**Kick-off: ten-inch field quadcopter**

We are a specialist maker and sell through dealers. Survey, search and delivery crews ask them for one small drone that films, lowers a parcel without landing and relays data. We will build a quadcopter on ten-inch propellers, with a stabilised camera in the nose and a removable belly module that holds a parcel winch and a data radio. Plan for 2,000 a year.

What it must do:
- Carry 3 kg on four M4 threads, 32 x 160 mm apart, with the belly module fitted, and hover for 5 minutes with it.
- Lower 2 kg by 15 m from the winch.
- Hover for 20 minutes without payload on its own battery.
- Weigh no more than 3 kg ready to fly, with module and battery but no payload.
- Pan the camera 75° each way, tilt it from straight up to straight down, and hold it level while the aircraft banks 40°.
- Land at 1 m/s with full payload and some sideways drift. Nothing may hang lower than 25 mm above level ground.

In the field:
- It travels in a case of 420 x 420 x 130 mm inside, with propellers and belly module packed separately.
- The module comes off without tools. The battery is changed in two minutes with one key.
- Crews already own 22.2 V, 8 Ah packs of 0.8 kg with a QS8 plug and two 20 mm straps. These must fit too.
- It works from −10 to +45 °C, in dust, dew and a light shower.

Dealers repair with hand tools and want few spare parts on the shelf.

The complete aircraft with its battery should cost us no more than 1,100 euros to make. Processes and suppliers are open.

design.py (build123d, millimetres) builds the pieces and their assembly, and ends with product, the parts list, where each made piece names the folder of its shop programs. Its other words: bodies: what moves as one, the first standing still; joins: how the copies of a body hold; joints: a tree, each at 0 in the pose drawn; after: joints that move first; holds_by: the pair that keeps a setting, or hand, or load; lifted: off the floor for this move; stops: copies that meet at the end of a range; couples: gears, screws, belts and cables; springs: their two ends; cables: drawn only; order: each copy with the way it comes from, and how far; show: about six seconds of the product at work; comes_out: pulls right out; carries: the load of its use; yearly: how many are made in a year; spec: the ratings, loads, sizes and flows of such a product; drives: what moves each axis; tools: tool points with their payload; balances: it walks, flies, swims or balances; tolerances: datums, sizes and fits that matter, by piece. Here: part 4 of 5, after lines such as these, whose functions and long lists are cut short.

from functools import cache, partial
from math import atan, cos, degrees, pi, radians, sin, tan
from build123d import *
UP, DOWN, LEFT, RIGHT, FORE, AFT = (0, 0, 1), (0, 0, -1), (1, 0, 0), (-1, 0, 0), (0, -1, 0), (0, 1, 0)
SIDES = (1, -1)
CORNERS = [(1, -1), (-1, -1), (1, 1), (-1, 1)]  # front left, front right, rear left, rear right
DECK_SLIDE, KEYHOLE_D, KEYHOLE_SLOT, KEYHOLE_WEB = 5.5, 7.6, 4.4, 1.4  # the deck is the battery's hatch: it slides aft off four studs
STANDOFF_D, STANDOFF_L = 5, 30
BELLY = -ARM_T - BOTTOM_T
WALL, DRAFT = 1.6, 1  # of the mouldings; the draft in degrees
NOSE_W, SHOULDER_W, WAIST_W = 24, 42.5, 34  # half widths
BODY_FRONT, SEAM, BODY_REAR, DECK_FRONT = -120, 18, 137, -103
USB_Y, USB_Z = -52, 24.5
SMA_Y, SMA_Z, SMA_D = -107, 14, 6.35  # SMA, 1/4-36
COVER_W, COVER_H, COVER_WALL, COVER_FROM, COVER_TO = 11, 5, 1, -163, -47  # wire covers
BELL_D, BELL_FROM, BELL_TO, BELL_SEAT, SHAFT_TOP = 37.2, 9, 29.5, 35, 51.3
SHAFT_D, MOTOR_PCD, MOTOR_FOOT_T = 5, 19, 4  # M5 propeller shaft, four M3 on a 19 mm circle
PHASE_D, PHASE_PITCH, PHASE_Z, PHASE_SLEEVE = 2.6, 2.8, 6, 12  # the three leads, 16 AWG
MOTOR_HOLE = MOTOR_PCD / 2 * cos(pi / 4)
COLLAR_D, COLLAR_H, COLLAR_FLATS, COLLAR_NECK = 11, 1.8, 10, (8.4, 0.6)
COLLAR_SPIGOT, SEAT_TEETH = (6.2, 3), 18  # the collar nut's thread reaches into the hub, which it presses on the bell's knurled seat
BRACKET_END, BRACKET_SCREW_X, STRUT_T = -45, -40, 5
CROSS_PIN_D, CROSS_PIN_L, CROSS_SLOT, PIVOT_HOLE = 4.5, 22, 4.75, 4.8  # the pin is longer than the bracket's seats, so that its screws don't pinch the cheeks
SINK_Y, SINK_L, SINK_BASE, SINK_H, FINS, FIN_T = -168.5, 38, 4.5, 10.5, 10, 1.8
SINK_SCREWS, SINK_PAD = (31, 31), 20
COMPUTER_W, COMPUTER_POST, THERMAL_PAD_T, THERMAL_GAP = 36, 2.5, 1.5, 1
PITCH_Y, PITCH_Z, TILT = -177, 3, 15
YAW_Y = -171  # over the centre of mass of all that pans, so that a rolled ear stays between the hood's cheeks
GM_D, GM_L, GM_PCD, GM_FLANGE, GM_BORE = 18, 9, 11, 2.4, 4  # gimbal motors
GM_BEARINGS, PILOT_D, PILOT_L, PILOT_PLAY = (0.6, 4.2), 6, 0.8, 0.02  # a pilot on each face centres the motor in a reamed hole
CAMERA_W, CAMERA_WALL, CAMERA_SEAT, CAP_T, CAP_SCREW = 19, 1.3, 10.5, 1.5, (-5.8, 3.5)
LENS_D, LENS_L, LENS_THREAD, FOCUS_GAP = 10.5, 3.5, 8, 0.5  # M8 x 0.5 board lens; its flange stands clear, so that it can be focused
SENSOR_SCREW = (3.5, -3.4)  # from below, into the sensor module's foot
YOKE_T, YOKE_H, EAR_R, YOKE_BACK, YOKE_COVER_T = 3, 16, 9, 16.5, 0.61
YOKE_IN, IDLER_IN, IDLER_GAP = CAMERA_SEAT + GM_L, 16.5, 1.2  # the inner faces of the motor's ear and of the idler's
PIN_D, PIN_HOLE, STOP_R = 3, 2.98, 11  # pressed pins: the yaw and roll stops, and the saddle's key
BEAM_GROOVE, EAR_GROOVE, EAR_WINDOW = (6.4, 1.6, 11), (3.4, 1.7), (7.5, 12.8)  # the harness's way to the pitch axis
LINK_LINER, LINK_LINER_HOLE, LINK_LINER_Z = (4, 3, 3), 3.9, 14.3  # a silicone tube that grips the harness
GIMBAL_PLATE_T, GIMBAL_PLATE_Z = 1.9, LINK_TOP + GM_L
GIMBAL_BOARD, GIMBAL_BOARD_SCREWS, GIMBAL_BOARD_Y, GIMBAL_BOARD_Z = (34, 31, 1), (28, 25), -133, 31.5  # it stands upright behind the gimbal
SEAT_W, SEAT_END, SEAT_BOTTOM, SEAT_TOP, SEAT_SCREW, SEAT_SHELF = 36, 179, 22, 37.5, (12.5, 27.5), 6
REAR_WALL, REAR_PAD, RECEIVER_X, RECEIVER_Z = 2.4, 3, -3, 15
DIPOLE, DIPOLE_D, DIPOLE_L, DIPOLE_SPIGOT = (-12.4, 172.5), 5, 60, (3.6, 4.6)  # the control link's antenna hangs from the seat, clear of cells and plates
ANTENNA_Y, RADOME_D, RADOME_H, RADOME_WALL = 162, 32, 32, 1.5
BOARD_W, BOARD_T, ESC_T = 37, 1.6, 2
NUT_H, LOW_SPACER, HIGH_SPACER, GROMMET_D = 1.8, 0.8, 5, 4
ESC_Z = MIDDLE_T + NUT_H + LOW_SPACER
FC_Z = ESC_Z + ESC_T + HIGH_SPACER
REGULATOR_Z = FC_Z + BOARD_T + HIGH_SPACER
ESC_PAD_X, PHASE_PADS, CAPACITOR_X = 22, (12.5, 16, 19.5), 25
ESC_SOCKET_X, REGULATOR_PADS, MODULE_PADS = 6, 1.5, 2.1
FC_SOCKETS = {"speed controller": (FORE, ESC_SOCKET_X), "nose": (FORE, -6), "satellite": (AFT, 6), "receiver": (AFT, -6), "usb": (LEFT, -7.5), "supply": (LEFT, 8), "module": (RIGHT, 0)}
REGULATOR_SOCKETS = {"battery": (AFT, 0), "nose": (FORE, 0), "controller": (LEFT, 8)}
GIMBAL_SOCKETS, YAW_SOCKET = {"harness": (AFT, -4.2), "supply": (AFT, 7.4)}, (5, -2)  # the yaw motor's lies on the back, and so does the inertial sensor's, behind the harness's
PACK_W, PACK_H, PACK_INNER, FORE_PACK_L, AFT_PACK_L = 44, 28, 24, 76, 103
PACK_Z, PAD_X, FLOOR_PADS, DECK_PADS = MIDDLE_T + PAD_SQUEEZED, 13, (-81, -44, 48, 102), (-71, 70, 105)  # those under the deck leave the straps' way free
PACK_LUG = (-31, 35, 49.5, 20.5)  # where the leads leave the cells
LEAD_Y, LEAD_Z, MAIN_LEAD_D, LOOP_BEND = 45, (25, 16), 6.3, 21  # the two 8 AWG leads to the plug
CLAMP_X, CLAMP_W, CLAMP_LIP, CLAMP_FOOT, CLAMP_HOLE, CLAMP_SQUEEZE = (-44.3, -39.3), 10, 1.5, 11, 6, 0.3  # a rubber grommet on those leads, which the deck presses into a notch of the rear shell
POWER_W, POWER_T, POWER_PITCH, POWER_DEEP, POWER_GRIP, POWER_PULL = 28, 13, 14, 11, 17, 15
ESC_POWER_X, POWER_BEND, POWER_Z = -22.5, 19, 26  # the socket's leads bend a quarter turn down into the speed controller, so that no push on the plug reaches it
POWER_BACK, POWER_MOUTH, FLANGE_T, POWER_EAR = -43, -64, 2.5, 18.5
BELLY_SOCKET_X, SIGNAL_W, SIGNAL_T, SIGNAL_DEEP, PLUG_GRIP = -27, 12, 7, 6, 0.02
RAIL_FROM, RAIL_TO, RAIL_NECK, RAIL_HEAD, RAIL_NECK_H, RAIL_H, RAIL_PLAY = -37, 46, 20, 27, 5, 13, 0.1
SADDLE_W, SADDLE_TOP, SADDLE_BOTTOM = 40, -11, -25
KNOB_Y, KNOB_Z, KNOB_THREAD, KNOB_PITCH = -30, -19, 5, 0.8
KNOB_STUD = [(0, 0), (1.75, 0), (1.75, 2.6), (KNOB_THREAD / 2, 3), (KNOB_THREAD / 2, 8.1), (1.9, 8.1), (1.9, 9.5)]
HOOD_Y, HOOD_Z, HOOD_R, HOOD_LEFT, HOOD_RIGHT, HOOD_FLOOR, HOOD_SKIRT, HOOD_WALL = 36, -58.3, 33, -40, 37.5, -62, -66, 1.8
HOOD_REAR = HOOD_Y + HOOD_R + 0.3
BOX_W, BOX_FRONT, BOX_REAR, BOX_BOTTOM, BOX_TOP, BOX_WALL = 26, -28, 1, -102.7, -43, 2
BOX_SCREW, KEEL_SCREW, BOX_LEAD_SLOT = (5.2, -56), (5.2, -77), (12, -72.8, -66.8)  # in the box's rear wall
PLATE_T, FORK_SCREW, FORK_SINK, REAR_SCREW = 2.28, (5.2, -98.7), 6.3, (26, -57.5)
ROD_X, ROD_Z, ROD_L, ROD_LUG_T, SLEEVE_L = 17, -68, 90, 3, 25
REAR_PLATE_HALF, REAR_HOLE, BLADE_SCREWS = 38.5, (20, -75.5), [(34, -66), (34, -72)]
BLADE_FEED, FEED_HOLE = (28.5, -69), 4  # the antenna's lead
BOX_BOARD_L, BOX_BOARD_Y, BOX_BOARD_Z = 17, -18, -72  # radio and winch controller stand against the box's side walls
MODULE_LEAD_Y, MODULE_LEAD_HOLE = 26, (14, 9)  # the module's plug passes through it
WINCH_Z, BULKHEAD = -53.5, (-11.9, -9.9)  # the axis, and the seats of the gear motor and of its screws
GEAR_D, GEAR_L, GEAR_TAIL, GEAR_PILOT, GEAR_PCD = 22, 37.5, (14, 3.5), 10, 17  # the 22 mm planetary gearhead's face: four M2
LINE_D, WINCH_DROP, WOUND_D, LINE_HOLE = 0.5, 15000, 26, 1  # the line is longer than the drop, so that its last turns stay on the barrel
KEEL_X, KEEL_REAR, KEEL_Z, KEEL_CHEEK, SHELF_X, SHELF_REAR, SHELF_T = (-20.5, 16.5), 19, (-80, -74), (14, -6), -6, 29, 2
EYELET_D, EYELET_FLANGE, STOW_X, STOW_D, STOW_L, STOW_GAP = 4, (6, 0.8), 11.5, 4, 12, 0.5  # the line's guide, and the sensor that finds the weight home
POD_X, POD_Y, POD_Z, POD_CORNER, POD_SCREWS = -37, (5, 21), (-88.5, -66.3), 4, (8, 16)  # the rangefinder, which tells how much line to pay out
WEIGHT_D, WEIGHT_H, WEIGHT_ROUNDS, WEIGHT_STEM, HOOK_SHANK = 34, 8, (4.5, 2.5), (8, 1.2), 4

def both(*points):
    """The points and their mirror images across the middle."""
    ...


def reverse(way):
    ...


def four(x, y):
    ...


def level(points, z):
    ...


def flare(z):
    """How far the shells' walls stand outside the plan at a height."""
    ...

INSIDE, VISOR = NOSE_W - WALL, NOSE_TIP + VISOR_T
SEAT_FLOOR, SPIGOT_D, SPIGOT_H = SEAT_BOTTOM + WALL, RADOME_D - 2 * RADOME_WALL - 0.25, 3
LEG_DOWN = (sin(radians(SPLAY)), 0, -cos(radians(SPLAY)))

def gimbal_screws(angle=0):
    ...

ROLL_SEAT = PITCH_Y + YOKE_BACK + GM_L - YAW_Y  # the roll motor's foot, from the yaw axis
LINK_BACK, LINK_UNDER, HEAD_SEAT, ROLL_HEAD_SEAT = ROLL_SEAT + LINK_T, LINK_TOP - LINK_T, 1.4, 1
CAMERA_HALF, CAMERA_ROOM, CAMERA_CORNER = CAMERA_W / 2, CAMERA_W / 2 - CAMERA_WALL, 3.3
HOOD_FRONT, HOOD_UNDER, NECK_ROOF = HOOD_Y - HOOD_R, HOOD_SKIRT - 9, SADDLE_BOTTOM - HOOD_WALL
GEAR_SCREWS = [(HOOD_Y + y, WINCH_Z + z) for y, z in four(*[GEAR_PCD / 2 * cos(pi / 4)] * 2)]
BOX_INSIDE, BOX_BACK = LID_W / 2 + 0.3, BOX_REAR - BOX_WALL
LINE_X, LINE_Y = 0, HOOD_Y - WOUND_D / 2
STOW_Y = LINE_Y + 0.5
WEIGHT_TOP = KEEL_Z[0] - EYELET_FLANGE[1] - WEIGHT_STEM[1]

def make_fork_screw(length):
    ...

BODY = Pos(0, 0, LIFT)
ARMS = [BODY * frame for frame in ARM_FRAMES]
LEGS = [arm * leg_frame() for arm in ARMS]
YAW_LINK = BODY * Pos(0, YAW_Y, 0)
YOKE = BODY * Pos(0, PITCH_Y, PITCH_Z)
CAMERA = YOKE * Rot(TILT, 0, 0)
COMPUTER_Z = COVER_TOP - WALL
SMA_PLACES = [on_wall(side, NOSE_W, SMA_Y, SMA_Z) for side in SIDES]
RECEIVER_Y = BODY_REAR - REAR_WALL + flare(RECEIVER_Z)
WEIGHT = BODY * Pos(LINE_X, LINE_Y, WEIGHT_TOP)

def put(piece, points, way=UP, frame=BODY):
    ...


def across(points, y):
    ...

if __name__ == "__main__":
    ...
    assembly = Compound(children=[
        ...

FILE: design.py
        *put(make_fork_screw(8), across(both(FORK_SCREW), BOX_FRONT - PLATE_T), FORE),  # Fork screw, thread lock
    ])


# ---- The product
def copies(name, *numbers):
    """copies("Arm", 4) names all four; copies("Arm", 1, 3) the first and the third."""
    return [f"{name}-{k}" for k in (range(1, numbers[0] + 1) if len(numbers) == 1 else numbers)]


def spot(place, x=0, y=0, z=0):
    return [round(v, 2) for v in (place * Pos(x, y, z)).position]


def heading(place, way):
    return [round(v, 3) for v in ((place * Pos(*way)).position - place.position).normalized()]


def made(folder, material, finish):
    return {"folder": folder, "material": material, "finish": finish}


def bought(name, material, finish, grams, threads=()):
    return {"bought": name, "material": material, "finish": finish, "grams": grams, **({"threads": list(threads)} if threads else {})}


def screw(size):
    return {"bought": size, "finish": "blackened steel"}


def thread(d, pitch, start, way, length, male=False):
    return {"male": male, "d": d, "pitch": pitch, "from": list(start), "to": [s + w * length for s, w in zip(start, way)]}


def step(names, way, travel):
    return {"put": [names] if isinstance(names, str) else names, "from": list(way), "travel": travel}


def cable(d, finish, *points):
    """Each point is (place, position, direction), with the name of the body in front if it isn't the frame."""
    rows = [p if isinstance(p[0], str) else ("frame", *p) for p in points]
    return {"d": d, "finish": finish, "through": [[body, spot(place, *at), heading(place, way)] for body, place, at, way in rows]}


def lead(d, finish, *points, body="frame"):
    """A cable that lies on one body alone; each point is (position, direction)."""
    return cable(d, finish, *[(body, BODY, *p) for p in points])


LAMINATE, OUTDOOR, NYLON = "phenolic laminate", "ASA", "PA6-GF30"
ALLOY, STRONG_ALLOY, SHEET, CAST_ALLOY, FREE_STEEL = "aluminium 6061-T6", "aluminium 7075-T6", "aluminium 5052-H32", "aluminium A356", "free-cutting steel 11SMnPb30"
COVER, ANODISED, BLACK = "#262628 plastic", "#1c1c1e anodised", "black plastic"
MOTOR = "brushless propeller motor 3115, 900 KV, 22.2 V 62 A, thrust 40 N"
GIMBAL_MOTOR = "hollow-shaft brushless gimbal motor 1809, 9 V, with Hall angle sensors"
IDLER = "BEARING 683"
PROPELLER = "three-blade folding propeller 10 x 4.5 inch with aluminium hub, 5 mm bore, in a set of both hands"
GEAR_UNIT = "brushless planetary gear motor 22 mm with holding brake and encoder, 24 V 12 W, 180 rpm"
ROTOR_NAMES = ["front left rotor", "front right rotor", "rear left rotor", "rear right rotor"]
LEG_NAMES = [name.replace("rotor", "leg") for name in ROTOR_NAMES]
ROTOR_HANDS = (-1, 1, 1, -1)


def propeller(k):
    blades = copies("Propeller CW" if ROTOR_HANDS[k - 1] < 0 else "Propeller CCW", 6)
    return [f"Propeller hub-{k}", f"Hub plate-{k}", *copies("Blade pin", 12)[3 * k - 3:3 * k], *(blades[:3] if k < 3 else blades[3:])]


LOCKED = ", thread lock"  # the removable grade
PATCHED = ", nylon patch"  # it locks again after each change of battery, and leaves ASA unharmed

PIECES = {
    "Arm": made("arm", STRONG_ALLOY, ANODISED),
    "Bottom plate": made("bottom_plate", ALLOY, ANODISED),
    "Middle plate": made("middle_plate", STRONG_ALLOY, ANODISED),
    "Deck": made("deck", LAMINATE, "#38383a plastic"),
    "Wire cover": made("wire_cover", "PVC", COVER),
    "Front shell": made("front_shell", OUTDOOR, COVER),
    "Rear shell": made("rear_shell", OUTDOOR, COVER),
    "Nose cover": made("nose_cover", OUTDOOR, COVER),
    "Socket holder": made("socket_holder", NYLON, COVER),
    "Lead clamp": made("lead_clamp", "rubber EPDM", "black rubber"),
    "Heat sink": made("heat_sink", ALLOY, ANODISED),
    "Antenna seat": made("antenna_seat", OUTDOOR, COVER),
    "Seat lid": made("seat_lid", OUTDOOR, COVER),
    "Radome": made("radome", OUTDOOR, COVER),
    "Leg bracket": made("leg_bracket", CAST_ALLOY, "#1c1c1e paint"),
    "Leg": made("leg", ALLOY, "#3c3c3e anodised"),
    "Leg spring": made("leg_spring", "stainless steel 304", "steel"),
    "Foot": made("foot", "rubber EPDM", "#4a4a4c rubber"),
    "Battery pad": made("battery_pad", "foam", "black rubber"),
    "Flight controller": made("flight_controller", "FR4", "green plastic"),
    "Regulator": made("regulator", "FR4", "green plastic"),
    "Gimbal board": made("gimbal_board", "FR4", "green plastic"),
    "Damper": made("damper", "silicone", "#55565a rubber"),
    "Damper bracket": made("damper_bracket", SHEET, "#b4b6ba anodised"),
    "Gimbal plate": made("gimbal_plate", SHEET, ANODISED),
    "Yaw link": made("yaw_link", ALLOY, ANODISED),
    "Yoke": made("yoke", ALLOY, ANODISED),
    "Yoke cover": made("yoke_cover", SHEET, ANODISED),
    "Camera housing": made("camera_housing", ALLOY, ANODISED),
    "Camera cap": made("camera_cap", ALLOY, ANODISED),
    "Rail": made("rail", ALLOY, ANODISED),
    "Saddle": {**made("saddle", ALLOY, ANODISED), "threads": [thread(KNOB_THREAD, KNOB_PITCH, (SADDLE_W / 2, KNOB_Y, KNOB_Z), RIGHT, 6.4)]},
    "Clamp knob": {**made("clamp_knob", STRONG_ALLOY, ANODISED), "threads": [thread(KNOB_THREAD, KNOB_PITCH, (0, 0, KNOB_STUD[3][1]), UP, KNOB_STUD[4][1] - KNOB_STUD[3][1], True)]},
    "Module housing": made("module_housing", NYLON, COVER),
    "Module dome": made("module_dome", OUTDOOR, COVER),
    "Module box": made("module_box", NYLON, COVER),
    "Winch drum": made("winch_drum", ALLOY, "#8c8e92 anodised"),
    "Keel block": made("keel_block", ALLOY, "#3c3c3e anodised"),
    "Hook weight": made("hook_weight", FREE_STEEL, "blackened steel"),
    "End plate": made("end_plate", ALLOY, ANODISED),
    "Rear plate": made("rear_plate", SHEET, ANODISED),
    "Box lid": made("box_lid", SHEET, ANODISED),
    "Prong fork": made("prong_fork", SHEET, ANODISED),

    "Motor base": bought(MOTOR, ALLOY, ANODISED, 12, [thread(3, 0.5, (x, y, 0), UP, MOTOR_FOOT_T + 1) for x, y in four(MOTOR_HOLE, MOTOR_HOLE)]),
    "Motor stator": bought(MOTOR, "copper", "copper", 48),
    "Motor bearing": bought(MOTOR, "bearing steel 100Cr6", "steel", 1.9),
    "Motor bell": bought(MOTOR, "mild steel S235", "#1c1c1e paint", 25),
    "Motor magnets": bought(MOTOR, "mild steel S235", "nickel", 17),
    "Motor shaft": bought(MOTOR, "steel C45", "blackened steel", 6.6, [thread(5, 0.8, (0, 0, SHAFT_TOP), DOWN, 11, True)]),
    "Motor shaft retainer": bought(MOTOR, "steel C45", "blackened steel", 0.7),

    "Propeller hub": bought(PROPELLER, STRONG_ALLOY, ANODISED, 1.4),
    "Hub plate": bought(PROPELLER, STRONG_ALLOY, ANODISED, 1),
    "Blade pin": bought(PROPELLER, "steel C45", "blackened steel", 0.47),
    "Propeller CW": bought(PROPELLER, NYLON, COVER, 4.4),
    "Propeller CCW": bought(PROPELLER, NYLON, COVER, 4.4),
    "Winch motor": bought(GEAR_UNIT, "mild steel S235", "#1c1c1e paint", 78, [thread(2, 0.4, (y - HOOD_Y, z - WINCH_Z, 0), DOWN, 4) for y, z in GEAR_SCREWS]),
    "Winch shaft": bought(GEAR_UNIT, "stainless steel 420", "steel", 2.6),
    "Gimbal motor base": bought(GIMBAL_MOTOR, ALLOY, ANODISED, 1.6, [thread(1.6, 0.35, (x, y, 0), UP, GM_FLANGE) for x, y in gimbal_screws()]),
    "Gimbal motor stator": bought(GIMBAL_MOTOR, "copper", "copper", 2.6),
    "Gimbal motor bearing": bought(GIMBAL_MOTOR, "bearing steel 100Cr6", "steel", 0.4),
    "Gimbal motor rotor": bought(GIMBAL_MOTOR, "mild steel S235", "#1c1c1e paint", 4, [thread(1.6, 0.35, (x, y, GM_L), DOWN, GM_FLANGE) for x, y in gimbal_screws()]),
    "Idler inner ring": {"bought": IDLER},
    "Idler outer ring": {"bought": IDLER},
    "Camera module": bought("4K camera module with inertial sensor, 3.3 V 1 W", "FR4", BLACK, 2,
                            [thread(LENS_THREAD, 0.5, (0, -CAMERA_ROOM, 0), AFT, 5.5), *[thread(1.6, 0.35, p, UP, 3.5) for p in level(both(SENSOR_SCREW), -CAMERA_ROOM)]]),
    # The lens is focused in its thread, and then locked with a drop of lacquer
    "Lens barrel": bought("M8 board lens, 2.8 mm", ALLOY, ANODISED, 1.4, [thread(LENS_THREAD, 0.5, (0, 0, 0), DOWN, 6, True)]),
    "Lens glass": bought("M8 board lens, 2.8 mm", "glass", "clear", 0.2),
    "Speed controller": bought("four-in-one speed controller 4 x 70 A, 6S, 30.5 mm, with current sensor", "FR4", BLACK, 24),
    "Capacitor": bought("electrolytic capacitor 1000 uF 35 V, low ESR", ALLOY, BLACK, 3),
    "Computer": bought("companion computer with video transmitter, 9 V 6 W", "FR4", BLACK, 16, [thread(2, 0.4, (x, y, 0), DOWN, COMPUTER_POST + 1.2) for x, y in four(SINK_SCREWS[0] / 2, SINK_SCREWS[1] / 2)]),
    "Thermal pad": bought("self-adhesive acrylic thermal pad 16 x 16 x 1.5", "rubber", "grey rubber", 1),
    "Stack thermal pad": bought("self-adhesive soft thermal pad 24 x 21 x 2, 6 W/mK", "silicone", "grey rubber", 3),
    "Satellite receiver": bought("satellite receiver with compass, 5 V 0.3 W", "FR4", "blue plastic", 4),
    "Helix antenna": bought("four-arm helix antenna, 1.4 to 1.68 GHz", "PC", "copper", 8.4),
    "Control receiver": bought("radio control receiver 2.4 GHz with coaxial socket, 5 V 0.5 W", "FR4", "blue plastic", 1.5),
    "Control antenna": bought("sleeve dipole antenna 2.4 GHz with lead", "TPE", BLACK, 3),
    "Data radio": bought("mesh data radio, 5 V 2 W", "FR4", BLACK, 14),
    "Winch controller": bought("brushless servo controller with brake output and two sensor inputs, 24 V 2 A", "FR4", "blue plastic", 6),
    "Rangefinder": bought("laser rangefinder 40 m, sealed, with lead, 5 V 0.4 W", "PC", "#303236 plastic", 9),
    "Stow sensor": bought("inductive proximity sensor, body M4 x 0.5, 12 long, reach 0.8, with lead", "stainless steel 303", "steel", 1, [thread(STOW_D, 0.5, (0, 0, 0), UP, STOW_L, True)]),
    "Sensor nut": bought("thin fine-thread nut of a proximity sensor, 6 across flats", "stainless steel 303", "steel", 0.3, [thread(STOW_D, 0.5, (0, 0, 0), UP, 2)]),
    "Winch line": bought("braided UHMWPE line 0.5 mm, 16 m, breaks at 300 N", "HDPE", "#c8c8c4 plastic", 3),
    "Line guide": bought("flanged ceramic eyelet, bore 1.6, outside 4", "glass", "#d8d8d2 plastic", 0.15),
    "Hook": bought("stainless screw hook with collar, shank M3, for 50 N", "stainless steel 304", "steel", 1.5, [thread(3, 0.5, (0, 0, 0), UP, HOOK_SHANK, True)]),
    "Blade antenna": bought("blade antenna 2.4 GHz", "ASA", COVER, 4, [thread(2, 0.4, (x, HOOD_REAR + PLATE_T, z), AFT, 3.4) for x, z in BLADE_SCREWS]),
    "Antenna socket": bought("SMA bulkhead socket with lead", "brass C360", "blackened steel", 3, [thread(SMA_D, 0.706, (0, 0, 13 - WALL), DOWN, 13, True)]),
    "Antenna nut": bought("SMA nut with captive washer, 1/4-36", "brass C360", "blackened steel", 0.7, [thread(SMA_D, 0.706, (0, 0, 0), UP, 4.4)]),
    "USB socket": bought("USB-C panel socket with lead", "PA6", BLACK, 2),
    # One battery in two blocks, which a pack maker builds to these sizes and links cell by cell; it lifts out with its leads and plug. Silicon-anode pouch cells: 144 Wh at 300 Wh/kg, 10 C lasting and 20 C in bursts
    "Fore battery": bought("lithium-ion pouch battery 22.2 V 2.8 Ah with protection, thermistor and balance socket", "PVC", "#303236 plastic", 207),
    "Aft battery": bought("lithium-ion pouch battery 22.2 V 3.7 Ah with protection and thermistor", "PVC", "#303236 plastic", 273),
    "Battery plug": bought("QS8 anti-spark plug, 110 A lasting, 300 A in bursts, main switch", "PA6", BLACK, 22),
    "Power socket": bought("QS8 flanged socket, 110 A lasting, 300 A in bursts", "PA6", BLACK, 18),
    "Belly socket": bought("six-pole panel socket with lead and in-line fuse, 2 A", "PA6", BLACK, 2.5),
    "Module plug": bought("six-pole angled plug with lead, 3 A", "PA6", BLACK, 2),

    "Standoff": bought("aluminium round standoff M3 x 30, outside 5", ALLOY, ANODISED, 1.3, [thread(3, 0.5, (0, 0, z), UP, 8) for z in (0, STANDOFF_L - 8)]),
    "Leg cross pin": bought("aluminium round standoff M3 x 22, outside 4.5", ALLOY, ANODISED, 0.6, [thread(3, 0.5, (0, 0, 0), UP, CROSS_PIN_L)]),
    "Tie rod": bought("aluminium hexagon standoff M3 x 90", ALLOY, ANODISED, 6, [thread(3, 0.5, (0, 0, z), UP, 8) for z in (0, ROD_L - 8)]),
    "Plate spacer": bought("aluminium round spacer M3 x 6, plain, outside 6", ALLOY, ANODISED, 0.3),
    "Rod sleeve": bought("aluminium round spacer M3 x 25, plain, outside 4.5", ALLOY, ANODISED, 0.6),
    "Low stack spacer": bought("silicone washer M3 x 0.8", "silicone", "blue rubber", 0.02),
    "High stack spacer": bought("silicone stack grommet M3 x 5, for 4 mm holes", "silicone", "blue rubber", 0.2),
    "Link liner": bought("silicone tube 3 x 4, cut to 3", "silicone", "black rubber", 0.02),
    "Plate nut" + LOCKED: bought("thin hexagon nut M3, 5.5 across flats, 1.8 high", "steel C45", "blackened steel", 0.27, [thread(3, 0.5, (0, 0, 0), UP, NUT_H)]),
    "Payload nut": {"bought": "CLINCH M4"},
    "Lid insert": {"bought": "INSERT M2x4"},
    "Nose insert": {"bought": "INSERT M2x4"},
    "Seat insert": {"bought": "INSERT M3x4"},
    "Module insert": {"bought": "INSERT M3x4"},
    "Holder insert": {"bought": "INSERT M3x4"},
    "Spring anchor": {"bought": "ISO2338 2x16"},
    "Stop pin": {"bought": "ISO2338 3x14"},
    "Pitch stop pin": {"bought": "ISO2338 1.5x6"},
    "Idler pin": bought("stainless dowel, diameter 3 h8, 6 long", "stainless steel 303", "steel", 0.3),
    "Saddle pin": {"bought": "ISO2338 3x6"},
    "Stack nut": screw("ISO10511 M3"),
    "Box nut": screw("ISO10511 M3"),
    # Tightened to 1.5 kN, a propeller nut presses the hub on the knurled seat, which then holds 2 N m, three times the motor's peak
    "Propeller nut": bought("propeller collar nut M5 with spigot, two flats and nylon patch", "steel C45", "blackened steel", 1.4, [thread(SHAFT_D, 0.8, (0, 0, -COLLAR_SPIGOT[1]), UP, COLLAR_SPIGOT[1] + COLLAR_NECK[1] + COLLAR_H)]),
    "Knob brake screw": bought("set screw with nylon tip M3 x 4, socket 1.5", "steel C45", "blackened steel", 0.11, [thread(3, 0.5, (0, 0, 0.75), UP, 3.25, True)]),
    "Root screw" + LOCKED: screw("ISO7380 M3x14"),
    "Standoff screw" + LOCKED: screw("ISO7380 M3x16"),
    "Stack screw": screw("ISO7380 M3x35"),
    "Deck stud" + LOCKED: bought("shoulder screw with ultra-low head, M3 x 6, shoulder 4 x 1.5, socket 2", "steel C45", "blackened steel", 0.7, [thread(3, 0.5, (0, 0, 0), DOWN, 6, True)]),
    "Deck screw" + PATCHED: screw("ISO10642 M3x8"),
    "Lid screw" + PATCHED: screw("ISO7045 M2x5"),
    "Damper bracket screw" + PATCHED: screw("ISO4762 M2x5"),
    "Bracket screw" + LOCKED: screw("ISO7380 M3x10"),
    "Leg screw" + LOCKED: screw("ISO7380 M3x8"),
    "Inner motor screw" + LOCKED: screw("ISO7380 M3x14"),
    "Outer motor screw" + LOCKED: screw("ISO7380 M3x10"),
    "Holder screw" + LOCKED: screw("ISO7380 M3x8"),
    "Front cover screw" + PATCHED: screw("ISO4762 M2x12"),
    "Rear cover screw" + PATCHED: screw("ISO7380 M3x8"),
    "Heat sink screw" + PATCHED: screw("ISO4762 M2x10"),
    "Seat screw" + PATCHED: screw("ISO7380 M3x8"),
    "Board screw" + PATCHED: screw("ISO7045 M2x5"),
    "Stator screw" + LOCKED: screw("ISO7045 M1.6x4"),
    "Link screw" + LOCKED: screw("ISO7045 M1.6x5"),
    "Rotor screw" + LOCKED: screw("ISO7045 M1.6x4"),
    "Camera screw" + LOCKED: screw("ISO7045 M1.6x4"),
    "Sensor screw" + LOCKED: screw("ISO7045 M1.6x4"),
    "Rail screw" + LOCKED: screw("ISO7380 M3x8"),
    "Saddle screw" + LOCKED: screw("ISO10642 M3x8"),
    "Module screw" + LOCKED: screw("ISO7380 M3x6"),
    "Rod bolt" + LOCKED: screw("ISO4017 M3x35"),
    "Winch screw" + LOCKED: screw("ISO7045 M2x5"),
    "Drum screw" + LOCKED: screw("ISO4026 M3x6"),
    "Box screw": screw("ISO7380 M3x10"),
    "Keel screw" + LOCKED: screw("ISO7380 M3x8"),
    "Rangefinder screw" + LOCKED: screw("ISO4762 M2x20"),
    "Blade screw": screw("ISO7045 M2x5"),
    "Fork screw" + LOCKED: bought("countersunk screw with cross recess M3 x 8, ISO 7046", "steel C45", "blackened steel", 0.45, [thread(3, 0.5, (0, 0, -8), UP, 6.3, True)]),
}


def pair(name, k):
    return copies(name, 2 * k - 1, 2 * k)


def turning(k):
    return [f"{name}-{k}" for name in ("Motor bell", "Motor magnets", "Motor shaft", "Motor shaft retainer")]


def motor(k):
    return [f"Motor base-{k}", f"Motor stator-{k}", *pair("Motor bearing", k), *turning(k)]


def gimbal_stator(k):
    return [f"Gimbal motor base-{k}", f"Gimbal motor stator-{k}", *pair("Gimbal motor bearing", k)]


def gimbal_motor(k):
    return [*gimbal_stator(k), f"Gimbal motor rotor-{k}"]


STATOR_SCREW, LINK_SCREW, ROTOR_SCREW, SENSOR_SCREW_NAME = (name + LOCKED for name in ("Stator screw", "Link screw", "Rotor screw", "Sensor screw"))
UPPER_PADS = copies("Battery pad", 14)[8:]
LENS, IDLER_RINGS = ["Lens barrel-1", "Lens glass-1"], ["Idler inner ring-1", "Idler outer ring-1"]
BODIES = {
    "frame": ["Bottom plate-1"],
    **{name: [*turning(k), *propeller(k), f"Propeller nut-{k}"] for k, name in enumerate(ROTOR_NAMES, 1)},
    **{f"{name} pin": [f"Leg cross pin-{k}", *pair("Leg screw" + LOCKED, k)] for k, name in enumerate(LEG_NAMES, 1)},
    **{name: [f"Leg-{k}", f"Foot-{k}", f"Spring anchor-{k}", f"Leg spring-{k}"] for k, name in enumerate(LEG_NAMES, 1)},
    "yaw link": ["Yaw link-1", "Link liner-1", "Gimbal motor rotor-1", *pair(LINK_SCREW, 1), *gimbal_stator(2), *pair(STATOR_SCREW, 2), "Stop pin-1"],
    "yoke": ["Yoke-1", "Gimbal motor rotor-2", *pair(ROTOR_SCREW, 1), *gimbal_stator(3), *pair(STATOR_SCREW, 3), "Stop pin-2", "Pitch stop pin-1",
             "Idler pin-1", "Idler inner ring-1", *copies("Yoke cover", 2)],
    "camera": ["Camera housing-1", "Camera cap-1", "Gimbal motor rotor-3", *pair(ROTOR_SCREW, 2), *copies("Camera screw" + LOCKED, 2), "Camera module-1",
               *pair(SENSOR_SCREW_NAME, 1), *LENS, "Idler outer ring-1"],
    "belly module": ["Saddle-1", "Saddle pin-1", *copies("Saddle screw" + LOCKED, 4), "Module housing-1", *copies("Module insert", 10), "Module dome-1", "Knob brake screw-1",
                     "End plate-1", "Rear plate-1", *copies("Module screw" + LOCKED, 6), *copies("Tie rod", 2), *copies("Rod sleeve", 2), *copies("Rod bolt" + LOCKED, 2),
                     "Blade antenna-1", *copies("Blade screw", 2), "Data radio-1", "Box lid-1", "Prong fork-1", *copies("Fork screw" + LOCKED, 2),
                     "Module box-1", *copies("Box screw", 2), *copies("Box nut", 2), "Winch controller-1", "Winch motor-1", *copies("Winch screw" + LOCKED, 4),
                     "Keel block-1", *copies("Keel screw" + LOCKED, 2), "Line guide-1", "Stow sensor-1", "Sensor nut-1", "Rangefinder-1", *copies("Rangefinder screw" + LOCKED, 2)],
    "drum": ["Winch drum-1", "Winch shaft-1", f"Drum screw{LOCKED}-1", "Winch line-1"],
    "hook": ["Hook weight-1", "Hook-1"],
    "clamp knob": ["Clamp knob-1"],
    "module plug": ["Module plug-1"],
    "battery plug": ["Battery plug-1"],
}

JOINS = [
    *[[f"{a}-{k}", f"{b}-{k}", "glue"] for k in range(1, 5) for a, b in (("Wire cover", "Arm"), ("Foot", "Leg"), ("Spring anchor", "Leg"))],
    *[[pad, "Middle plate-1", "glue"] for pad in copies("Battery pad", 8)],
    *[[pad, "Deck-1", "glue"] for pad in UPPER_PADS],
    *[[nut, "Bottom plate-1", "press"] for nut in copies("Payload nut", 4)],
    ["Rear shell-1", "Middle plate-1", "snap"],
    *[[insert, "Front shell-1", "press"] for insert in copies("Nose insert", 6)],
    *[[insert, "Socket holder-1", "press"] for insert in copies("Holder insert", 6)],
    *[[insert, "Antenna seat-1", "press"] for insert in copies("Seat insert", 2) + copies("Lid insert", 2)],
    *[[insert, "Module housing-1" if k < 8 else "Module box-1", "press"] for k, insert in enumerate(copies("Module insert", 10))],
    *[[damper, seat, "snap"] for k, damper in enumerate(copies("Damper", 4)) for seat in ("Damper bracket-1" if k < 2 else "Front shell-1", "Gimbal plate-1")],
    *[[piece, "Antenna seat-1", "glue"] for piece in ("Helix antenna-1", "Radome-1")],
    *[[piece, "Seat lid-1", "glue"] for piece in ("Satellite receiver-1", "Control antenna-1")],
    *[[piece, "Module box-1", "glue"] for piece in ("Data radio-1", "Winch controller-1")],
    ["Module dome-1", "Module housing-1", "glue"],
    ["Line guide-1", "Keel block-1", "glue"],
    ["Winch line-1", "Winch drum-1", "linked"],
    *[[cover, "Yoke-1", "glue"] for cover in copies("Yoke cover", 2)],
    *[[piece, "Yaw link-1", "press"] for piece in ("Stop pin-1", "Link liner-1")],
    *[[pin, "Yoke-1", "glue"] for pin in ("Pitch stop pin-1", "Idler pin-1")],
    ["Stop pin-2", "Yoke-1", "press"],
    ["Idler outer ring-1", "Camera cap-1", "glue"],
    ["Capacitor-1", "Speed controller-1", "solder"],
    ["Thermal pad-1", "Heat sink-1", "glue"],
    ["Stack thermal pad-1", "Middle plate-1", "glue"],
    ["Lens glass-1", "Lens barrel-1", "glue"],
    ["Control receiver-1", "Rear shell-1", "glue"],
    ["USB socket-1", "Front shell-1", "glue"],
    ["Saddle pin-1", "Saddle-1", "press"],
]


def corner_steps(k):
    """Motor, bracket and leg of one corner."""
    arm = ARMS[k - 1]
    return [
        step(motor(k), UP, 30),
        step(pair("Outer motor screw" + LOCKED, k), DOWN, 20),
        step(f"Leg bracket-{k}", DOWN, 20),
        step(pair("Inner motor screw" + LOCKED, k), DOWN, 15),
        step(f"Bracket screw{LOCKED}-{k}", UP, 20),
        {"group": f"leg {k}", "steps": [{"put": [f"Leg-{k}"]}, step(f"Leg spring-{k}", heading(arm, reverse(LEG_DOWN)), 30)]},
        step(f"@leg {k}", heading(arm, LEG_DOWN), 40),
        step(f"Leg cross pin-{k}", heading(arm, AFT), 30),  # through the slack spring's upper hook
        *[step(screw, heading(arm, way), 12) for screw, way in zip(pair("Leg screw" + LOCKED, k), (AFT, FORE))],
        step(f"Spring anchor-{k}", heading(LEGS[k - 1], RIGHT), 20),  # through the lower hook, which a spring puller draws down from the open end
        step(f"Foot-{k}", heading(arm, LEG_DOWN), 20),
        step(f"Wire cover-{k}", UP, 20),
    ]


RELEASE, MODULE_OFF = {"module plug": SIGNAL_DEEP + 0.5, "clamp knob": 3.5 * 360}, RAIL_TO - RAIL_FROM + 20
CAMERA_FORE, CAMERA_AFT = heading(CAMERA, FORE), heading(CAMERA, AFT)
ORDER = [
    {"put": ["Bottom plate-1"]},
    step(copies("Payload nut", 4), UP, 10),
    step("Belly socket-1", UP, 20),
    *[step(arm, UP, 20) for arm in copies("Arm", 4)],
    step(copies("Plate spacer", 4), UP, 20),
    {"group": "middle plate", "steps": [{"put": ["Middle plate-1"]}, step(copies("Battery pad", 8), UP, 10)]},
    step("@middle plate", UP, 20),
    step(copies("Root screw" + LOCKED, 4), DOWN, 20),
    step(copies("Stack screw", 4), DOWN, 50),
    step(copies("Plate nut" + LOCKED, 8), UP, 40),
    step("Rail-1", DOWN, 20),
    step(copies("Rail screw" + LOCKED, 4), UP, 45),
    step(copies("Standoff screw" + LOCKED, 8), DOWN, 25),
    step(copies("Standoff", 8), UP, 20),
    step(copies("Deck stud" + LOCKED, 4), UP, 15),
    *[s for k in range(1, 5) for s in corner_steps(k)],
    {"group": "socket holder", "steps": [{"put": ["Socket holder-1"]}, step(copies("Holder insert", 4), DOWN, 10), step(copies("Holder insert", 5, 6), RIGHT, 10)]},
    step("@socket holder", UP, 20),
    step(copies("Holder screw" + LOCKED, 4), DOWN, 15),
    step("Stack thermal pad-1", UP, 40),
    step(copies("Low stack spacer", 4), UP, 40),
    {"group": "speed controller", "steps": [{"put": ["Speed controller-1"]}, step("Capacitor-1", UP, 10)]},
    step(["@speed controller", "Power socket-1"], UP, 40),  # their leads are soldered on the bench, and the motors' now, while the top is open
    step(copies("Holder screw" + LOCKED, 5, 6), RIGHT, 15),
    step(copies("High stack spacer", 4), UP, 40),
    step("Flight controller-1", UP, 40),
    step(copies("High stack spacer", 5, 6, 7, 8), UP, 40),
    step("Regulator-1", UP, 40),
    step(copies("Stack nut", 4), UP, 20),
    {"group": "front shell", "steps": [
        {"put": ["Front shell-1"]},
        step(copies("Nose insert", 2), UP, 10),
        step(copies("Nose insert", 3, 4), FORE, 10),
        step(copies("Nose insert", 5, 6), DOWN, 10),
        step("Damper bracket-1", DOWN, 10),
        step(copies("Damper bracket screw" + PATCHED, 2), DOWN, 10),
        step("Gimbal board-1", UP, 35),
        step(copies("Board screw" + PATCHED, 2), FORE, 10),
        *[s for k, place in enumerate(SMA_PLACES, 1) for s in (step(f"Antenna socket-{k}", heading(place, DOWN), 14), step(f"Antenna nut-{k}", heading(place, UP), 20))],
        step("USB socket-1", RIGHT, 10),
        step(copies("Damper", 4), UP, 20)]},
    step("@front shell", UP, 60),
    {"group": "rear shell", "steps": [
        {"put": ["Antenna seat-1"]},
        step(copies("Seat insert", 2), FORE, 10),
        step(copies("Lid insert", 2), DOWN, 10),
        step("Helix antenna-1", UP, 10),
        step("Radome-1", UP, 40),
        {"group": "seat lid", "steps": [{"put": ["Seat lid-1"]}, step("Satellite receiver-1", UP, 10), step("Control antenna-1", DOWN, 10)]},
        step("@seat lid", DOWN, 15),
        step(copies("Lid screw" + PATCHED, 2), DOWN, 10),
        step("Rear shell-1", FORE, 10),
        step(copies("Seat screw" + PATCHED, 2), FORE, 12),
        step("Control receiver-1", FORE, 10)]},
    step("@rear shell", UP, 60),
    {"group": "gimbal mount", "steps": [
        {"put": ["Yaw link-1"]},
        step("Stop pin-1", UP, 20),
        step("Link liner-1", AFT, 5),
        step(gimbal_motor(1), UP, 20),
        step(pair(LINK_SCREW, 1), DOWN, 8),
        step(gimbal_motor(2), FORE, 20),
        step(pair(STATOR_SCREW, 2), AFT, 10),
        step("Gimbal plate-1", UP, 10),
        step(pair(STATOR_SCREW, 1), UP, 10)]},
    step("@gimbal mount", UP, 50),
    {"group": "yoke", "steps": [{"put": ["Yoke-1"]}, step("Stop pin-2", AFT, 20)]},
    step("@yoke", FORE, 60),
    step(pair(ROTOR_SCREW, 1), FORE, 10),
    {"group": "camera", "steps": [
        {"put": ["Camera housing-1"]},
        step(gimbal_motor(3), LEFT, 10),
        step(pair(ROTOR_SCREW, 2), RIGHT, 25),
        step("Camera module-1", RIGHT, 25),
        step(pair(SENSOR_SCREW_NAME, 1), heading(CAMERA, DOWN), 10),
        step(LENS, CAMERA_FORE, 12),
        step("Camera cap-1", RIGHT, 12),
        step(copies("Camera screw" + LOCKED, 2), CAMERA_AFT, 10),
        step(IDLER_RINGS, RIGHT, 10)]},
    {"put": ["@camera"], "path": [[-1, 0, 0], [0, 0, -30]]},
    step(pair(STATOR_SCREW, 3), LEFT, 10),
    step(["Idler pin-1", "Pitch stop pin-1"], RIGHT, 12),
    step("Yoke cover-1", LEFT, 10),
    step("Yoke cover-2", RIGHT, 10),
    {"group": "nose cover", "steps": [
        {"put": ["Nose cover-1"]},
        step("Heat sink-1", UP, 10),
        step("Thermal pad-1", DOWN, 30),
        step("Computer-1", DOWN, 30),
        step(copies("Heat sink screw" + PATCHED, 4), UP, 20)]},
    step("@nose cover", UP, 30),  # the computer's leads are long enough to be plugged in first
    step(copies("Front cover screw" + PATCHED, 2) + copies("Rear cover screw" + PATCHED, 2), UP, 25),
    {"group": "belly module", "steps": [
        {"put": ["Module housing-1"]},
        step(copies("Module insert", 4), UP, 10),
        step(copies("Module insert", 5, 6), LEFT, 10),
        step(copies("Module insert", 7, 8), AFT, 10),
        {"group": "keel", "steps": [
            {"put": ["Keel block-1"]},
            step("Line guide-1", DOWN, 10),
            step("Stow sensor-1", DOWN, 15),
            step("Sensor nut-1", UP, 15),
            step("Rangefinder-1", RIGHT, 10),
            step(copies("Rangefinder screw" + LOCKED, 2), RIGHT, 25)]},
        {"group": "box", "steps": [{"put": ["Module box-1"]}, step(copies("Module insert", 9, 10), FORE, 10), step("@keel", AFT, 15), step(copies("Keel screw" + LOCKED, 2), FORE, 40)]},
        step("@box", FORE, 65),
        step(copies("Box screw", 2), FORE, 40),
        {"put": copies("Box nut", 2), "path": [[0, 30, 0], [0, 0, -35]]},
        step(["Winch motor-1", "Winch shaft-1"], RIGHT, 55),
        step(copies("Winch screw" + LOCKED, 4), LEFT, 60),
        step("Winch drum-1", LEFT, 55),
        step(f"Drum screw{LOCKED}-1", DOWN, 30),
        {"put": ["Winch line-1"], "in_place": "wound"},
        step("Hook weight-1", DOWN, 20),
        step("Hook-1", DOWN, 10),
        step("Module dome-1", RIGHT, 20),
        step(["Data radio-1", "Winch controller-1"], FORE, 30),
        step("Box lid-1", FORE, 10),
        step("Prong fork-1", FORE, 10),
        step(copies("Fork screw" + LOCKED, 2), FORE, 15),
        step("End plate-1", LEFT, 10),
        step(copies("Module screw" + LOCKED, 2), LEFT, 12),
        step(copies("Tie rod", 2), AFT, 100),
        step(copies("Rod sleeve", 2), FORE, 35),
        step(copies("Rod bolt" + LOCKED, 2), FORE, 45),
        {"group": "rear plate", "steps": [{"put": ["Rear plate-1"]}, step("Blade antenna-1", AFT, 10), step(copies("Blade screw", 2), FORE, 10)]},
        step("@rear plate", AFT, 10),
        step(copies("Module screw" + LOCKED, 3, 4, 5, 6), AFT, 12),
        {"group": "saddle", "steps": [{"put": ["Saddle-1"]}, step("Saddle pin-1", DOWN, 10)]},
        step("@saddle", UP, 10),
        step(copies("Saddle screw" + LOCKED, 4), UP, 25)]},
    {"put": ["@belly module"], "path": [[0, MODULE_OFF, 0], [0, 0, -25]]},
    step("Clamp knob-1", LEFT, 15),
    step("Knob brake screw-1", DOWN, 8),
    step("Module plug-1", DOWN, 6.5),
    *[step(propeller(k), UP, 25) for k in range(1, 5)],
    step(copies("Propeller nut", 4), UP, 15),
    step(["Fore battery-1", "Aft battery-1", "Lead clamp-1"], UP, 40),  # from here on, as at each change of battery
    {"group": "deck", "steps": [{"put": ["Deck-1"]}, step(UPPER_PADS, DOWN, 10)]},
    {"put": ["@deck"], "path": [[0, DECK_SLIDE, 0], [0, 0, 45]]},
    step(copies("Deck screw" + PATCHED, 2), UP, 15),
    step("Battery plug-1", RIGHT, POWER_PULL),
]


def mouth(socket, z, half=BOARD_W / 2, aside=0):
    """Where a lead leaves a socket on a board's edge, and which way."""
    way, along = socket
    return ((along + aside, way[1] * half, z) if way[1] else (way[0] * half, along + aside, z)), way


def entering(point):
    return point[0], reverse(point[1])


FC_LEADS, REGULATOR_LEADS = FC_Z + BOARD_T + 1.5, REGULATOR_Z + BOARD_T + 2
PAD_Z, LOOM_Z, LOOM_D, COAX_D, FLEX_D = ESC_Z + ESC_T + 0.3, 0.9, 1.1, 1.2, 0.3
LINK_LEAD_D, BALANCE_D = 4.5, 2.5  # 10 AWG, and nine thin cores
RED_WIRE, BLACK_WIRE, GREY_WIRE, FLEX = "red rubber", "black rubber", "grey rubber", "#8a5a14 plastic"
CORES = [(-1.15, RED_WIRE), (0, GREY_WIRE), (1.15, BLACK_WIRE)]  # supply, signals and return side by side


def phase_wire(k, n):
    """Lead n of motor k runs under the arm's cover to its pad on the speed controller."""
    (sx, sy), arm = CORNERS[k], ARMS[k]
    y = (n - 1) * PHASE_PITCH * sx * sy
    run = [((-PHASE_SLEEVE, y, PHASE_Z), RIGHT), ((BRACKET_SCREW_X, y, 3.1), (-1, 0, -0.09)), ((COVER_TO - 2, y, 2.5), RIGHT), ((COVER_FROM + 2, y, 2.5), RIGHT), ((COVER_FROM - 8, y, 5), (-1, 0, 0.55))]
    end = ((sx * ESC_PAD_X, sy * PHASE_PADS[n], PAD_Z + PHASE_D / 2), (-sx * (1.1 - 0.3 * n), -sy, 0))
    return cable(PHASE_D, BLACK_WIRE, *[(arm, *p) for p in run], (BODY, *end))


def service_loop(colour, y, z):
    """From the aft block through the clamp, and in a half turn to the plug's back: the turn rolls along as the plug is pulled."""
    back, far, low = POWER_MOUTH - POWER_GRIP, POWER_PITCH / 2 + 2 * LOOP_BEND + 1, z - 2.5
    straight = far - y - 2 * LOOP_BEND
    slope = (POWER_Z - low) / (straight + 2 * LOOP_BEND)
    fixed = [((PACK_LUG[0], LEAD_Y, z), RIGHT), ((CLAMP_X[0] - 0.5, LEAD_Y, z), RIGHT)]
    loop = [((back, far, low), RIGHT), *[((back - LOOP_BEND, far - LOOP_BEND - run, low + slope * (run + LOOP_BEND / 2)), (0, -1, slope)) for run in (0, straight)], ((back, y, POWER_Z), LEFT)]
    return cable(MAIN_LEAD_D, colour, *[(BODY, *p) for p in fixed], *[("battery plug", BODY, *p) for p in loop])


def power_leads():
    """From block to block, from the aft block to the plug, and from the socket to the speed controller."""
    x, near, _, low = PACK_LUG
    top, poles = PACK_Z + PACK_H, [(RED_WIRE, POWER_PITCH / 2), (BLACK_WIRE, -POWER_PITCH / 2)]
    links = [(LINK_LEAD_D, RED_WIRE, x + 7.2, top - 2.4), (LINK_LEAD_D, BLACK_WIRE, x + 2.5, top - 2.4), (BALANCE_D, GREY_WIRE, x + 7.2, low + 4)]
    return [
        *[lead(d, colour, ((lane, -near, z), AFT), ((lane, near, z), AFT)) for d, colour, lane, z in links],
        *[service_loop(colour, y, z) for (colour, y), z in zip(poles, LEAD_Z)],
        *[lead(MAIN_LEAD_D, colour, ((ESC_POWER_X - POWER_BEND, y, POWER_Z), LEFT), ((ESC_POWER_X, y, POWER_Z - POWER_BEND), DOWN)) for colour, y in poles],
    ]


def under_pack(socket, z, lane, aside=0):
    """From a socket on the stack down past the pack's end, into the middle plate's slot."""
    (x, _, _), way = start = mouth(socket, z, aside=aside)
    s = way[1]
    return [start, ((x, s * 22.4, z - 3.9), DOWN), ((lane, s * 22.5, LOOM_Z + 4), DOWN), ((lane, s * 26.5, LOOM_Z), way)]


def nose_loom(colour, socket, z, lane, aside, rest):
    front = -PACK_INNER - FORE_PACK_L
    return lead(LOOM_D, colour, *under_pack(socket, z, lane, aside), ((lane, front - 2, LOOM_Z), FORE), ((lane, front - 9, 8), UP), ((lane, front - 9, 20), UP), ((lane, BODY_FRONT + 1, 29), FORE), ((lane, RISER_Y + 4, 29), FORE), *rest)


COMPUTER_SOCKET_Y, COMPUTER_SOCKET_Z = SINK_Y + 17.5, COMPUTER_Z - COMPUTER_POST - 2.2
GIMBAL_EDGE, GIMBAL_FACE = GIMBAL_BOARD_Z + GIMBAL_BOARD[1] / 2, GIMBAL_BOARD_Y - GIMBAL_BOARD[2]
ARCH_Z, RISER_Y = GIMBAL_EDGE + 3.7, GIMBAL_BOARD_Y + 6  # the nose's leads rise behind the gimbal board, and pass over it


def behind_board(lane, x):
    return ((lane, RISER_Y, 33), UP), ((x, RISER_Y, ARCH_Z - 4), UP), ((x, RISER_Y - 4, ARCH_Z), FORE)


def to_computer(lane, x):
    return *behind_board(lane, x), ((x, GIMBAL_FACE - 2, ARCH_Z), FORE), ((x, COMPUTER_SOCKET_Y, COMPUTER_SOCKET_Z), FORE)


def to_gimbal_board(lane, aside):
    x = GIMBAL_SOCKETS["supply"][1] + aside
    return *behind_board(lane, x), ((x, GIMBAL_FACE - 1, GIMBAL_EDGE), DOWN)


def tail_looms(x, colour):
    """One strand each to the satellite receiver and to the control receiver."""
    riser, hole, socket, right, left = BODY_REAR - 8.2, SEAT_SCREW[1], RECEIVER_Y - 2.4, RECEIVER_X + x, x + 0.6
    satellite = [((left, riser - 4, LOOM_Z), AFT), ((left, riser, LOOM_Z + 4), UP), ((left, riser, hole - 4), UP), ((left, riser + 4, hole), AFT), ((left, ANTENNA_Y - 14, SEAT_FLOOR + 2.4), AFT)]
    control = [((right, socket - 4, LOOM_Z), AFT), ((right, socket, LOOM_Z + 4), UP), ((right, socket, RECEIVER_Z - 9), UP)]
    return [lead(LOOM_D, colour, *under_pack(FC_SOCKETS[name], FC_LEADS, lane + x, x), *rest) for name, lane, rest in (("satellite", 4, satellite), ("receiver", -4, control))]


OVER_PLATE, BEND = GIMBAL_PLATE_Z + GIMBAL_PLATE_T + 2, 4.2


def from_gimbal_board(x, behind=False):
    """Out of a socket on the board's face or back, and in a slack loop down to the sprung plate."""
    start, y = GIMBAL_SOCKETS["harness"][1] + x, GIMBAL_FACE - 0.9
    return [(BODY, *p) for p in (((start, GIMBAL_BOARD_Y + 0.9 if behind else y, GIMBAL_EDGE), UP), ((start, y - 3.5, GIMBAL_EDGE + 3.5), FORE), ((start, y - 7, GIMBAL_EDGE), DOWN), ((x, y - 14, OVER_PLATE), FORE))]


def through_yaw(x):
    """Over the plate, down the yaw motor's shaft, and aft under the link."""
    link = [((x, 0, LINK_UNDER + 0.7), DOWN), ((x, BEND, LINK_UNDER + 0.7 - BEND), AFT)]
    return [(BODY, (x, YAW_Y + BEND, OVER_PLATE), FORE), (BODY, (x, YAW_Y, OVER_PLATE - BEND), DOWN), *[("yaw link", YAW_LINK, *p) for p in link]]

def through_roll(lane):
    """Through the link's liner, in a loop into the roll motor's shaft, and along the yoke's beam."""
    beam, loop = YOKE_BACK - YOKE_T + BEAM_GROOVE[1] / 2, (LINK_LINER_Z - PITCH_Z) / 2
    link = [((lane, ROLL_SEAT, LINK_LINER_Z), AFT), ((lane, LINK_BACK, LINK_LINER_Z), AFT), ((lane / 2, LINK_BACK + loop, PITCH_Z + loop), DOWN), ((0, LINK_BACK, PITCH_Z + lane), FORE)]
    yoke = [((-0.6, beam + BEND, lane), FORE), ((BEND - 0.6, beam, lane), LEFT), ((7, beam, lane), LEFT), ((13.5, beam - 1.8, lane), (1, -0.25, 0))]
    return [*[("yaw link", YAW_LINK, *p) for p in link], *[("yoke", YOKE, *p) for p in yoke]]


def through_pitch(lane):
    """Round the ear, under its cover, and through the pitch motor's shaft to the sensor module."""
    out, turn = YOKE_IN + YOKE_T - EAR_GROOVE[1] / 2, EAR_WINDOW[0]
    ear = [((out - BEND, turn + BEND, lane), (1, -0.15, 0)), ((out, turn, lane), FORE), ((out, BEND - 0.7, lane), FORE), ((out - BEND, -0.7, lane), RIGHT)]
    return [*[("yoke", YOKE, *p) for p in ear], ("camera", CAMERA, (CAMERA_SEAT - 2, 0, lane), RIGHT), ("camera", CAMERA, (1.5, -0.3, lane), RIGHT)]


def gimbal_harness():
    """Round bundles, which twist in the shafts. Their wires are pressed into the plugs after threading; the camera's slim plug passes lengthwise."""
    flex_x, flex_z, flange = YAW_SOCKET[0], GIMBAL_PLATE_Z - 1, GM_FLANGE / 2
    video = [((7.5, COMPUTER_SOCKET_Y, COMPUTER_SOCKET_Z), AFT), ((3.5, COMPUTER_SOCKET_Y + 4.5, OVER_PLATE + 1.6), (-1, 0, -0.35)), ((-0.5, COMPUTER_SOCKET_Y, OVER_PLATE + 0.5), FORE)]
    return [
        lead(FLEX_D, FLEX, ((flex_x, GIMBAL_BOARD_Y + 0.6, GIMBAL_BOARD_Z + YAW_SOCKET[1]), UP), ((flex_x, GIMBAL_BOARD_Y + 0.6, GIMBAL_EDGE), UP), ((flex_x, GIMBAL_FACE - 1.5, GIMBAL_EDGE + 2), FORE),
             ((flex_x, GIMBAL_FACE - 5.5, GIMBAL_EDGE - 3), DOWN), ((flex_x, GIMBAL_FACE - 10, flex_z), FORE), ((9.5, YAW_Y + STOP_R, flex_z), (0.6, -1, 0)), ((STOP_R + 3.5, YAW_Y, flex_z), FORE), ((7.8, YAW_Y - 4.5, flex_z), (-1, 0.4, 0))),
        cable(0.8, BLACK_WIRE, *from_gimbal_board(-1.35), *through_yaw(-1.35), ("yaw link", YAW_LINK, (-2.2, ROLL_SEAT - flange, PITCH_Z + GM_D / 2 - 0.3), (0, 0.3, -1))),
        cable(0.8, BLACK_WIRE, *from_gimbal_board(-0.55), *through_yaw(-0.55), *through_roll(-0.95), ("yoke", YOKE, (YOKE_IN - flange, GM_D / 2, -0.95), (0.3, -1, 0))),
        cable(0.6, GREY_WIRE, *from_gimbal_board(0.15, behind=True), *through_yaw(0.15), *through_roll(-0.25), *through_pitch(-0.25)),
        cable(1.3, BLACK_WIRE, *[(BODY, (x + 1.6, y, z), way) for (x, y, z), way in video], *through_yaw(1.1), *through_roll(0.7), *through_pitch(0.7)),
    ]


def module_leads():
    """All but the one between the two boards pass through the slot in the box's rear wall, in two rows, to the winch controller (side -1) or the radio."""
    module_lead, (feed_x, feed_z) = partial(lead, body="belly module"), BLADE_FEED
    upper, lower, crossing, under_rod = BOX_LEAD_SLOT[2] - 1.3, BOX_LEAD_SLOT[1] + 1.4, HOOD_FLOOR - 1.3, KEEL_Z[1] + 1.3
    socket = lambda side, z: ((side * (BOX_INSIDE - 2.7), BOX_BOARD_Y + BOX_BOARD_L / 2, z), FORE)
    into_box = lambda lane, row, side, z: [((lane, HOOD_FRONT, row), FORE), ((lane, BOX_BACK, row), FORE), socket(side, z)]

    def from_plug(n, colour, side, z):
        x, y, lane = BELLY_SOCKET_X + 1.2 * (n - 2), 14 + 1.2 * n, 1.4 * n - 3.5
        return module_lead(LOOM_D, colour, ((x, SIGNAL_W / 2, BELLY - 3), AFT), ((x, MODULE_LEAD_Y, -26), DOWN), ((x, MODULE_LEAD_Y - 0.5, -32), (0, -0.2, -1)), ((x, y, crossing + 7), DOWN), ((x + 7, y, crossing), LEFT),
                           ((BULKHEAD[1], y, crossing), LEFT), ((lane, 9, upper + 1.2), (0, -1, -0.45)), *into_box(lane, upper, side, z))

    cores = [(RED_WIRE, -1, -66), (BLACK_WIRE, -1, -67.3), (GREY_WIRE, -1, -68.6), (RED_WIRE, 1, -68.6), (BLACK_WIRE, 1, -67.3)]
    return [
        *[from_plug(n, *core) for n, core in enumerate(cores)],
        *[module_lead(1.2, colour, ((BULKHEAD[0] - 22 + 1.4 * n, HOOD_Y - 1, WINCH_Z - GEAR_D / 2), DOWN), ((-ROD_X - 5 + n, POD_Y[1] + 6 + n, under_rod), (1, -0.7, 0)), ((-ROD_X + 6 + n, 17 + n, under_rod), (1, -1, 0)),
                      *into_box(1.4 * n - 3, lower, -1, -72.3 - 1.3 * n)) for n, colour in enumerate((BLACK_WIRE, GREY_WIRE))],
        module_lead(1, GREY_WIRE, ((KEEL_X[0], 12, under_rod), LEFT), ((-ROD_X + 5, 11.5, under_rod), (1, -0.15, 0)), *into_box(-4.4, lower, -1, -71)),
        module_lead(1, GREY_WIRE, ((STOW_X, STOW_Y, WEIGHT_TOP + STOW_GAP + STOW_L), (0, -0.6, 1)), ((STOW_X - 1, KEEL_REAR - 1, -67.3), (-0.4, -1, -0.1)), *into_box(0.2, lower, -1, -75)),
        module_lead(1, GREY_WIRE, (socket(-1, -78)[0], AFT), ((0, BOX_BACK - 3, -78), LEFT), socket(1, -78)),
        module_lead(COAX_D, BLACK_WIRE, ((feed_x, HOOD_REAR + PLATE_T + 3, feed_z), FORE), ((feed_x, HOOD_REAR - 12, feed_z), FORE), ((feed_x - 3, 24, under_rod), (-0.2, -1, 0)), ((ROD_X, 14, under_rod), (-1, -0.3, 0)),
                    *into_box(3.8, lower, 1, -73)),
        cable(LINE_D, "#c8c8c4 plastic", ("belly module", BODY, (LINE_X, LINE_Y, WINCH_Z), DOWN), ("belly module", BODY, (LINE_X, LINE_Y, KEEL_Z[0]), DOWN), ("hook", WEIGHT, (0, 0, -1), DOWN)),
    ]


# Rails
#   22.2 V: one battery of 6.5 Ah, by 8 AWG leads to its anti-spark plug on the right side, which is the main switch, and on to the speed controller.
#     It is changed through the deck, and charged outside. For heavy lifts it is left out, and an 8 Ah pack on the deck's straps takes the socket: no two are ever aboard.
#     The hover takes 18 A, or 55 A with 3 kg of payload. Four motors at their peak would take 248 A; on the battery in the body the flight controller keeps their sum under 130 A.
#     A branch from the speed controller's pads feeds the winch, through a 2 A fuse and the belly plug.
#   9 V, 2 A, from the regulator: computer with video transmitter, and gimbal board.
#   5 V, 1 A, from the regulator: flight controller, and through it the satellite and control receivers; the belly module's radio behind a current-limiting switch.
#   3.3 V: made on the flight controller, the gimbal board and the computer, which feeds the camera.
# Drives and sensors
#   Rotor motors: one 70 A channel of the speed controller each, by three 16 AWG leads; commands and current reading by the eight-core lead.
#   Gimbal motors and their Hall sensors: one bridge and two inputs of the gimbal board each; yaw by a flexible circuit, roll and pitch by seven 36 AWG wires each, to its 14-way socket.
#   The camera's inertial sensor: to a four-way socket of its own on the gimbal board, by four wires through all three shafts.
#   Camera: to the computer, by a bundle of micro-coaxial wires through all three shafts.
#   Winch motor with its brake and encoder: the winch controller's bridge, brake output and encoder input, by two sheathed leads, one for phases and brake and one for the encoder. The brake holds without current.
#   Rangefinder and stow sensor: an input of the winch controller each, which feeds them by their leads.
#   The belly plug's six poles: 22.2 V, 5 V, their returns, and the serial line to the winch controller, which passes it on to the data radio. All are dead once the battery's plug is out.
#   Stop: the pilot's motor cut acts through the control receiver and flight controller; pulling the battery's plug cuts all drives.
CABLES = [
    *[phase_wire(k, n) for k in range(4) for n in range(3)],
    *power_leads(),
    *[lead(LOOM_D, colour, ((x, 19, PAD_Z + LOOM_D / 2), AFT), ((x, 23, PAD_Z + 5), UP), ((x / 2, 23, REGULATOR_LEADS - 4.5), UP), entering(mouth(REGULATOR_SOCKETS["battery"], REGULATOR_LEADS, aside=x / 2)))
      for x, colour in ((REGULATOR_PADS, RED_WIRE), (-REGULATOR_PADS, BLACK_WIRE))],
    lead(1, GREY_WIRE, ((ESC_SOCKET_X, -20, PAD_Z + 1.2), FORE), ((ESC_SOCKET_X, -23.3, FC_LEADS - 3.3), UP), ((ESC_SOCKET_X, -20, FC_LEADS), AFT), entering(mouth(FC_SOCKETS["speed controller"], FC_LEADS))),
    *[lead(1, colour, mouth(REGULATOR_SOCKETS["controller"], REGULATOR_LEADS, aside=y / 2), ((BOARD_W / 2 + 3.55, FC_SOCKETS["supply"][1] + y / 2, (REGULATOR_LEADS + FC_LEADS) / 2), DOWN),
           entering(mouth(FC_SOCKETS["supply"], FC_LEADS, aside=y / 2))) for y, colour in CORES[::2]],
    lead(LOOM_D, GREY_WIRE, mouth(FC_SOCKETS["usb"], FC_LEADS), ((26, -16, 19), FORE), ((27, -42, USB_Z), FORE), ((SHOULDER_W - WALL + flare(USB_Z) - 6, USB_Y, USB_Z), (1, -0.3, 0))),
    *[lead(0.8, colour, mouth(FC_SOCKETS["module"], FC_LEADS, aside=y * 0.8), ((BELLY_SOCKET_X, y * 0.8, ESC_Z + ESC_T), DOWN), ((BELLY_SOCKET_X, y * 0.8, 0), DOWN)) for y, colour in CORES],
    *[lead(1, colour, ((ESC_POWER_X - 0.5, y, PAD_Z + 0.5), RIGHT), ((BELLY_SOCKET_X, y, PAD_Z - 3.5), DOWN), ((BELLY_SOCKET_X, y, 0), DOWN)) for y, colour in ((MODULE_PADS, RED_WIRE), (-MODULE_PADS, BLACK_WIRE))],
    nose_loom(GREY_WIRE, FC_SOCKETS["nose"], FC_LEADS, -5.2, -1, to_computer(-5.2, -8.7)),
    nose_loom(GREY_WIRE, FC_SOCKETS["nose"], FC_LEADS, -4, 1, to_gimbal_board(-1, -1.2)),
    *[nose_loom(colour, REGULATOR_SOCKETS["nose"], REGULATOR_LEADS, x, x, end) for colour, x, end in
      ((RED_WIRE, -2.4, to_computer(-3.6, -7.5)), (BLACK_WIRE, -1.2, to_computer(-2.4, -6.3)), (RED_WIRE, 0, to_gimbal_board(0.2, 0)), (BLACK_WIRE, 1.2, to_gimbal_board(1.4, 1.2)))],
    *[lead(COAX_D, BLACK_WIRE, ((side * (INSIDE + flare(SMA_Z) - 5), SMA_Y, SMA_Z), (-side, 0, 0)), ((side * 10, SMA_Y, 21), UP), ((side * 9, BODY_FRONT + 1, 29), FORE), ((side * 9, RISER_Y + 4, 29), FORE),
           *to_computer(side * 9, side * 10.2)) for side in SIDES],
    *[loom for x, colour in CORES for loom in tail_looms(x, colour)],
    lead(COAX_D, BLACK_WIRE, ((0, ANTENNA_Y, SEAT_FLOOR + 4), UP), ((0, ANTENNA_Y, SEAT_TOP + SPIGOT_H), UP)),
    lead(COAX_D, BLACK_WIRE, ((RECEIVER_X + 1, RECEIVER_Y - 3.5, RECEIVER_Z + 8), (0, -0.2, 1)), ((-1.9, BODY_REAR - REAR_WALL, SEAT_SCREW[1]), AFT), ((-1.9, BODY_REAR + 7, SEAT_SCREW[1]), AFT),
         ((DIPOLE[0], DIPOLE[1] - 6, SEAT_TOP - 5), AFT), ((*DIPOLE, SEAT_BOTTOM + DIPOLE_SPIGOT[1]), DOWN)),
    *gimbal_harness(),
    *module_leads(),
]

LINE_A_DEGREE = round(pi * WOUND_D / 360, 3)  # on the full drum; the layers under it are shorter
YOKE_FITS = [([-STOP_R, YOKE_BACK - YOKE_T / 2, 0], PIN_HOLE), ([0, YOKE_BACK - PILOT_L / 2, 0], PILOT_D), ([YOKE_IN + PILOT_L / 2, 0, 0], PILOT_D)]

product = {
    "name": "Ten-inch quadcopter drone with gimbal camera and belly winch",
    "yearly": 2000,
    "pieces": PIECES,
    "bodies": BODIES,
    "joins": JOINS,
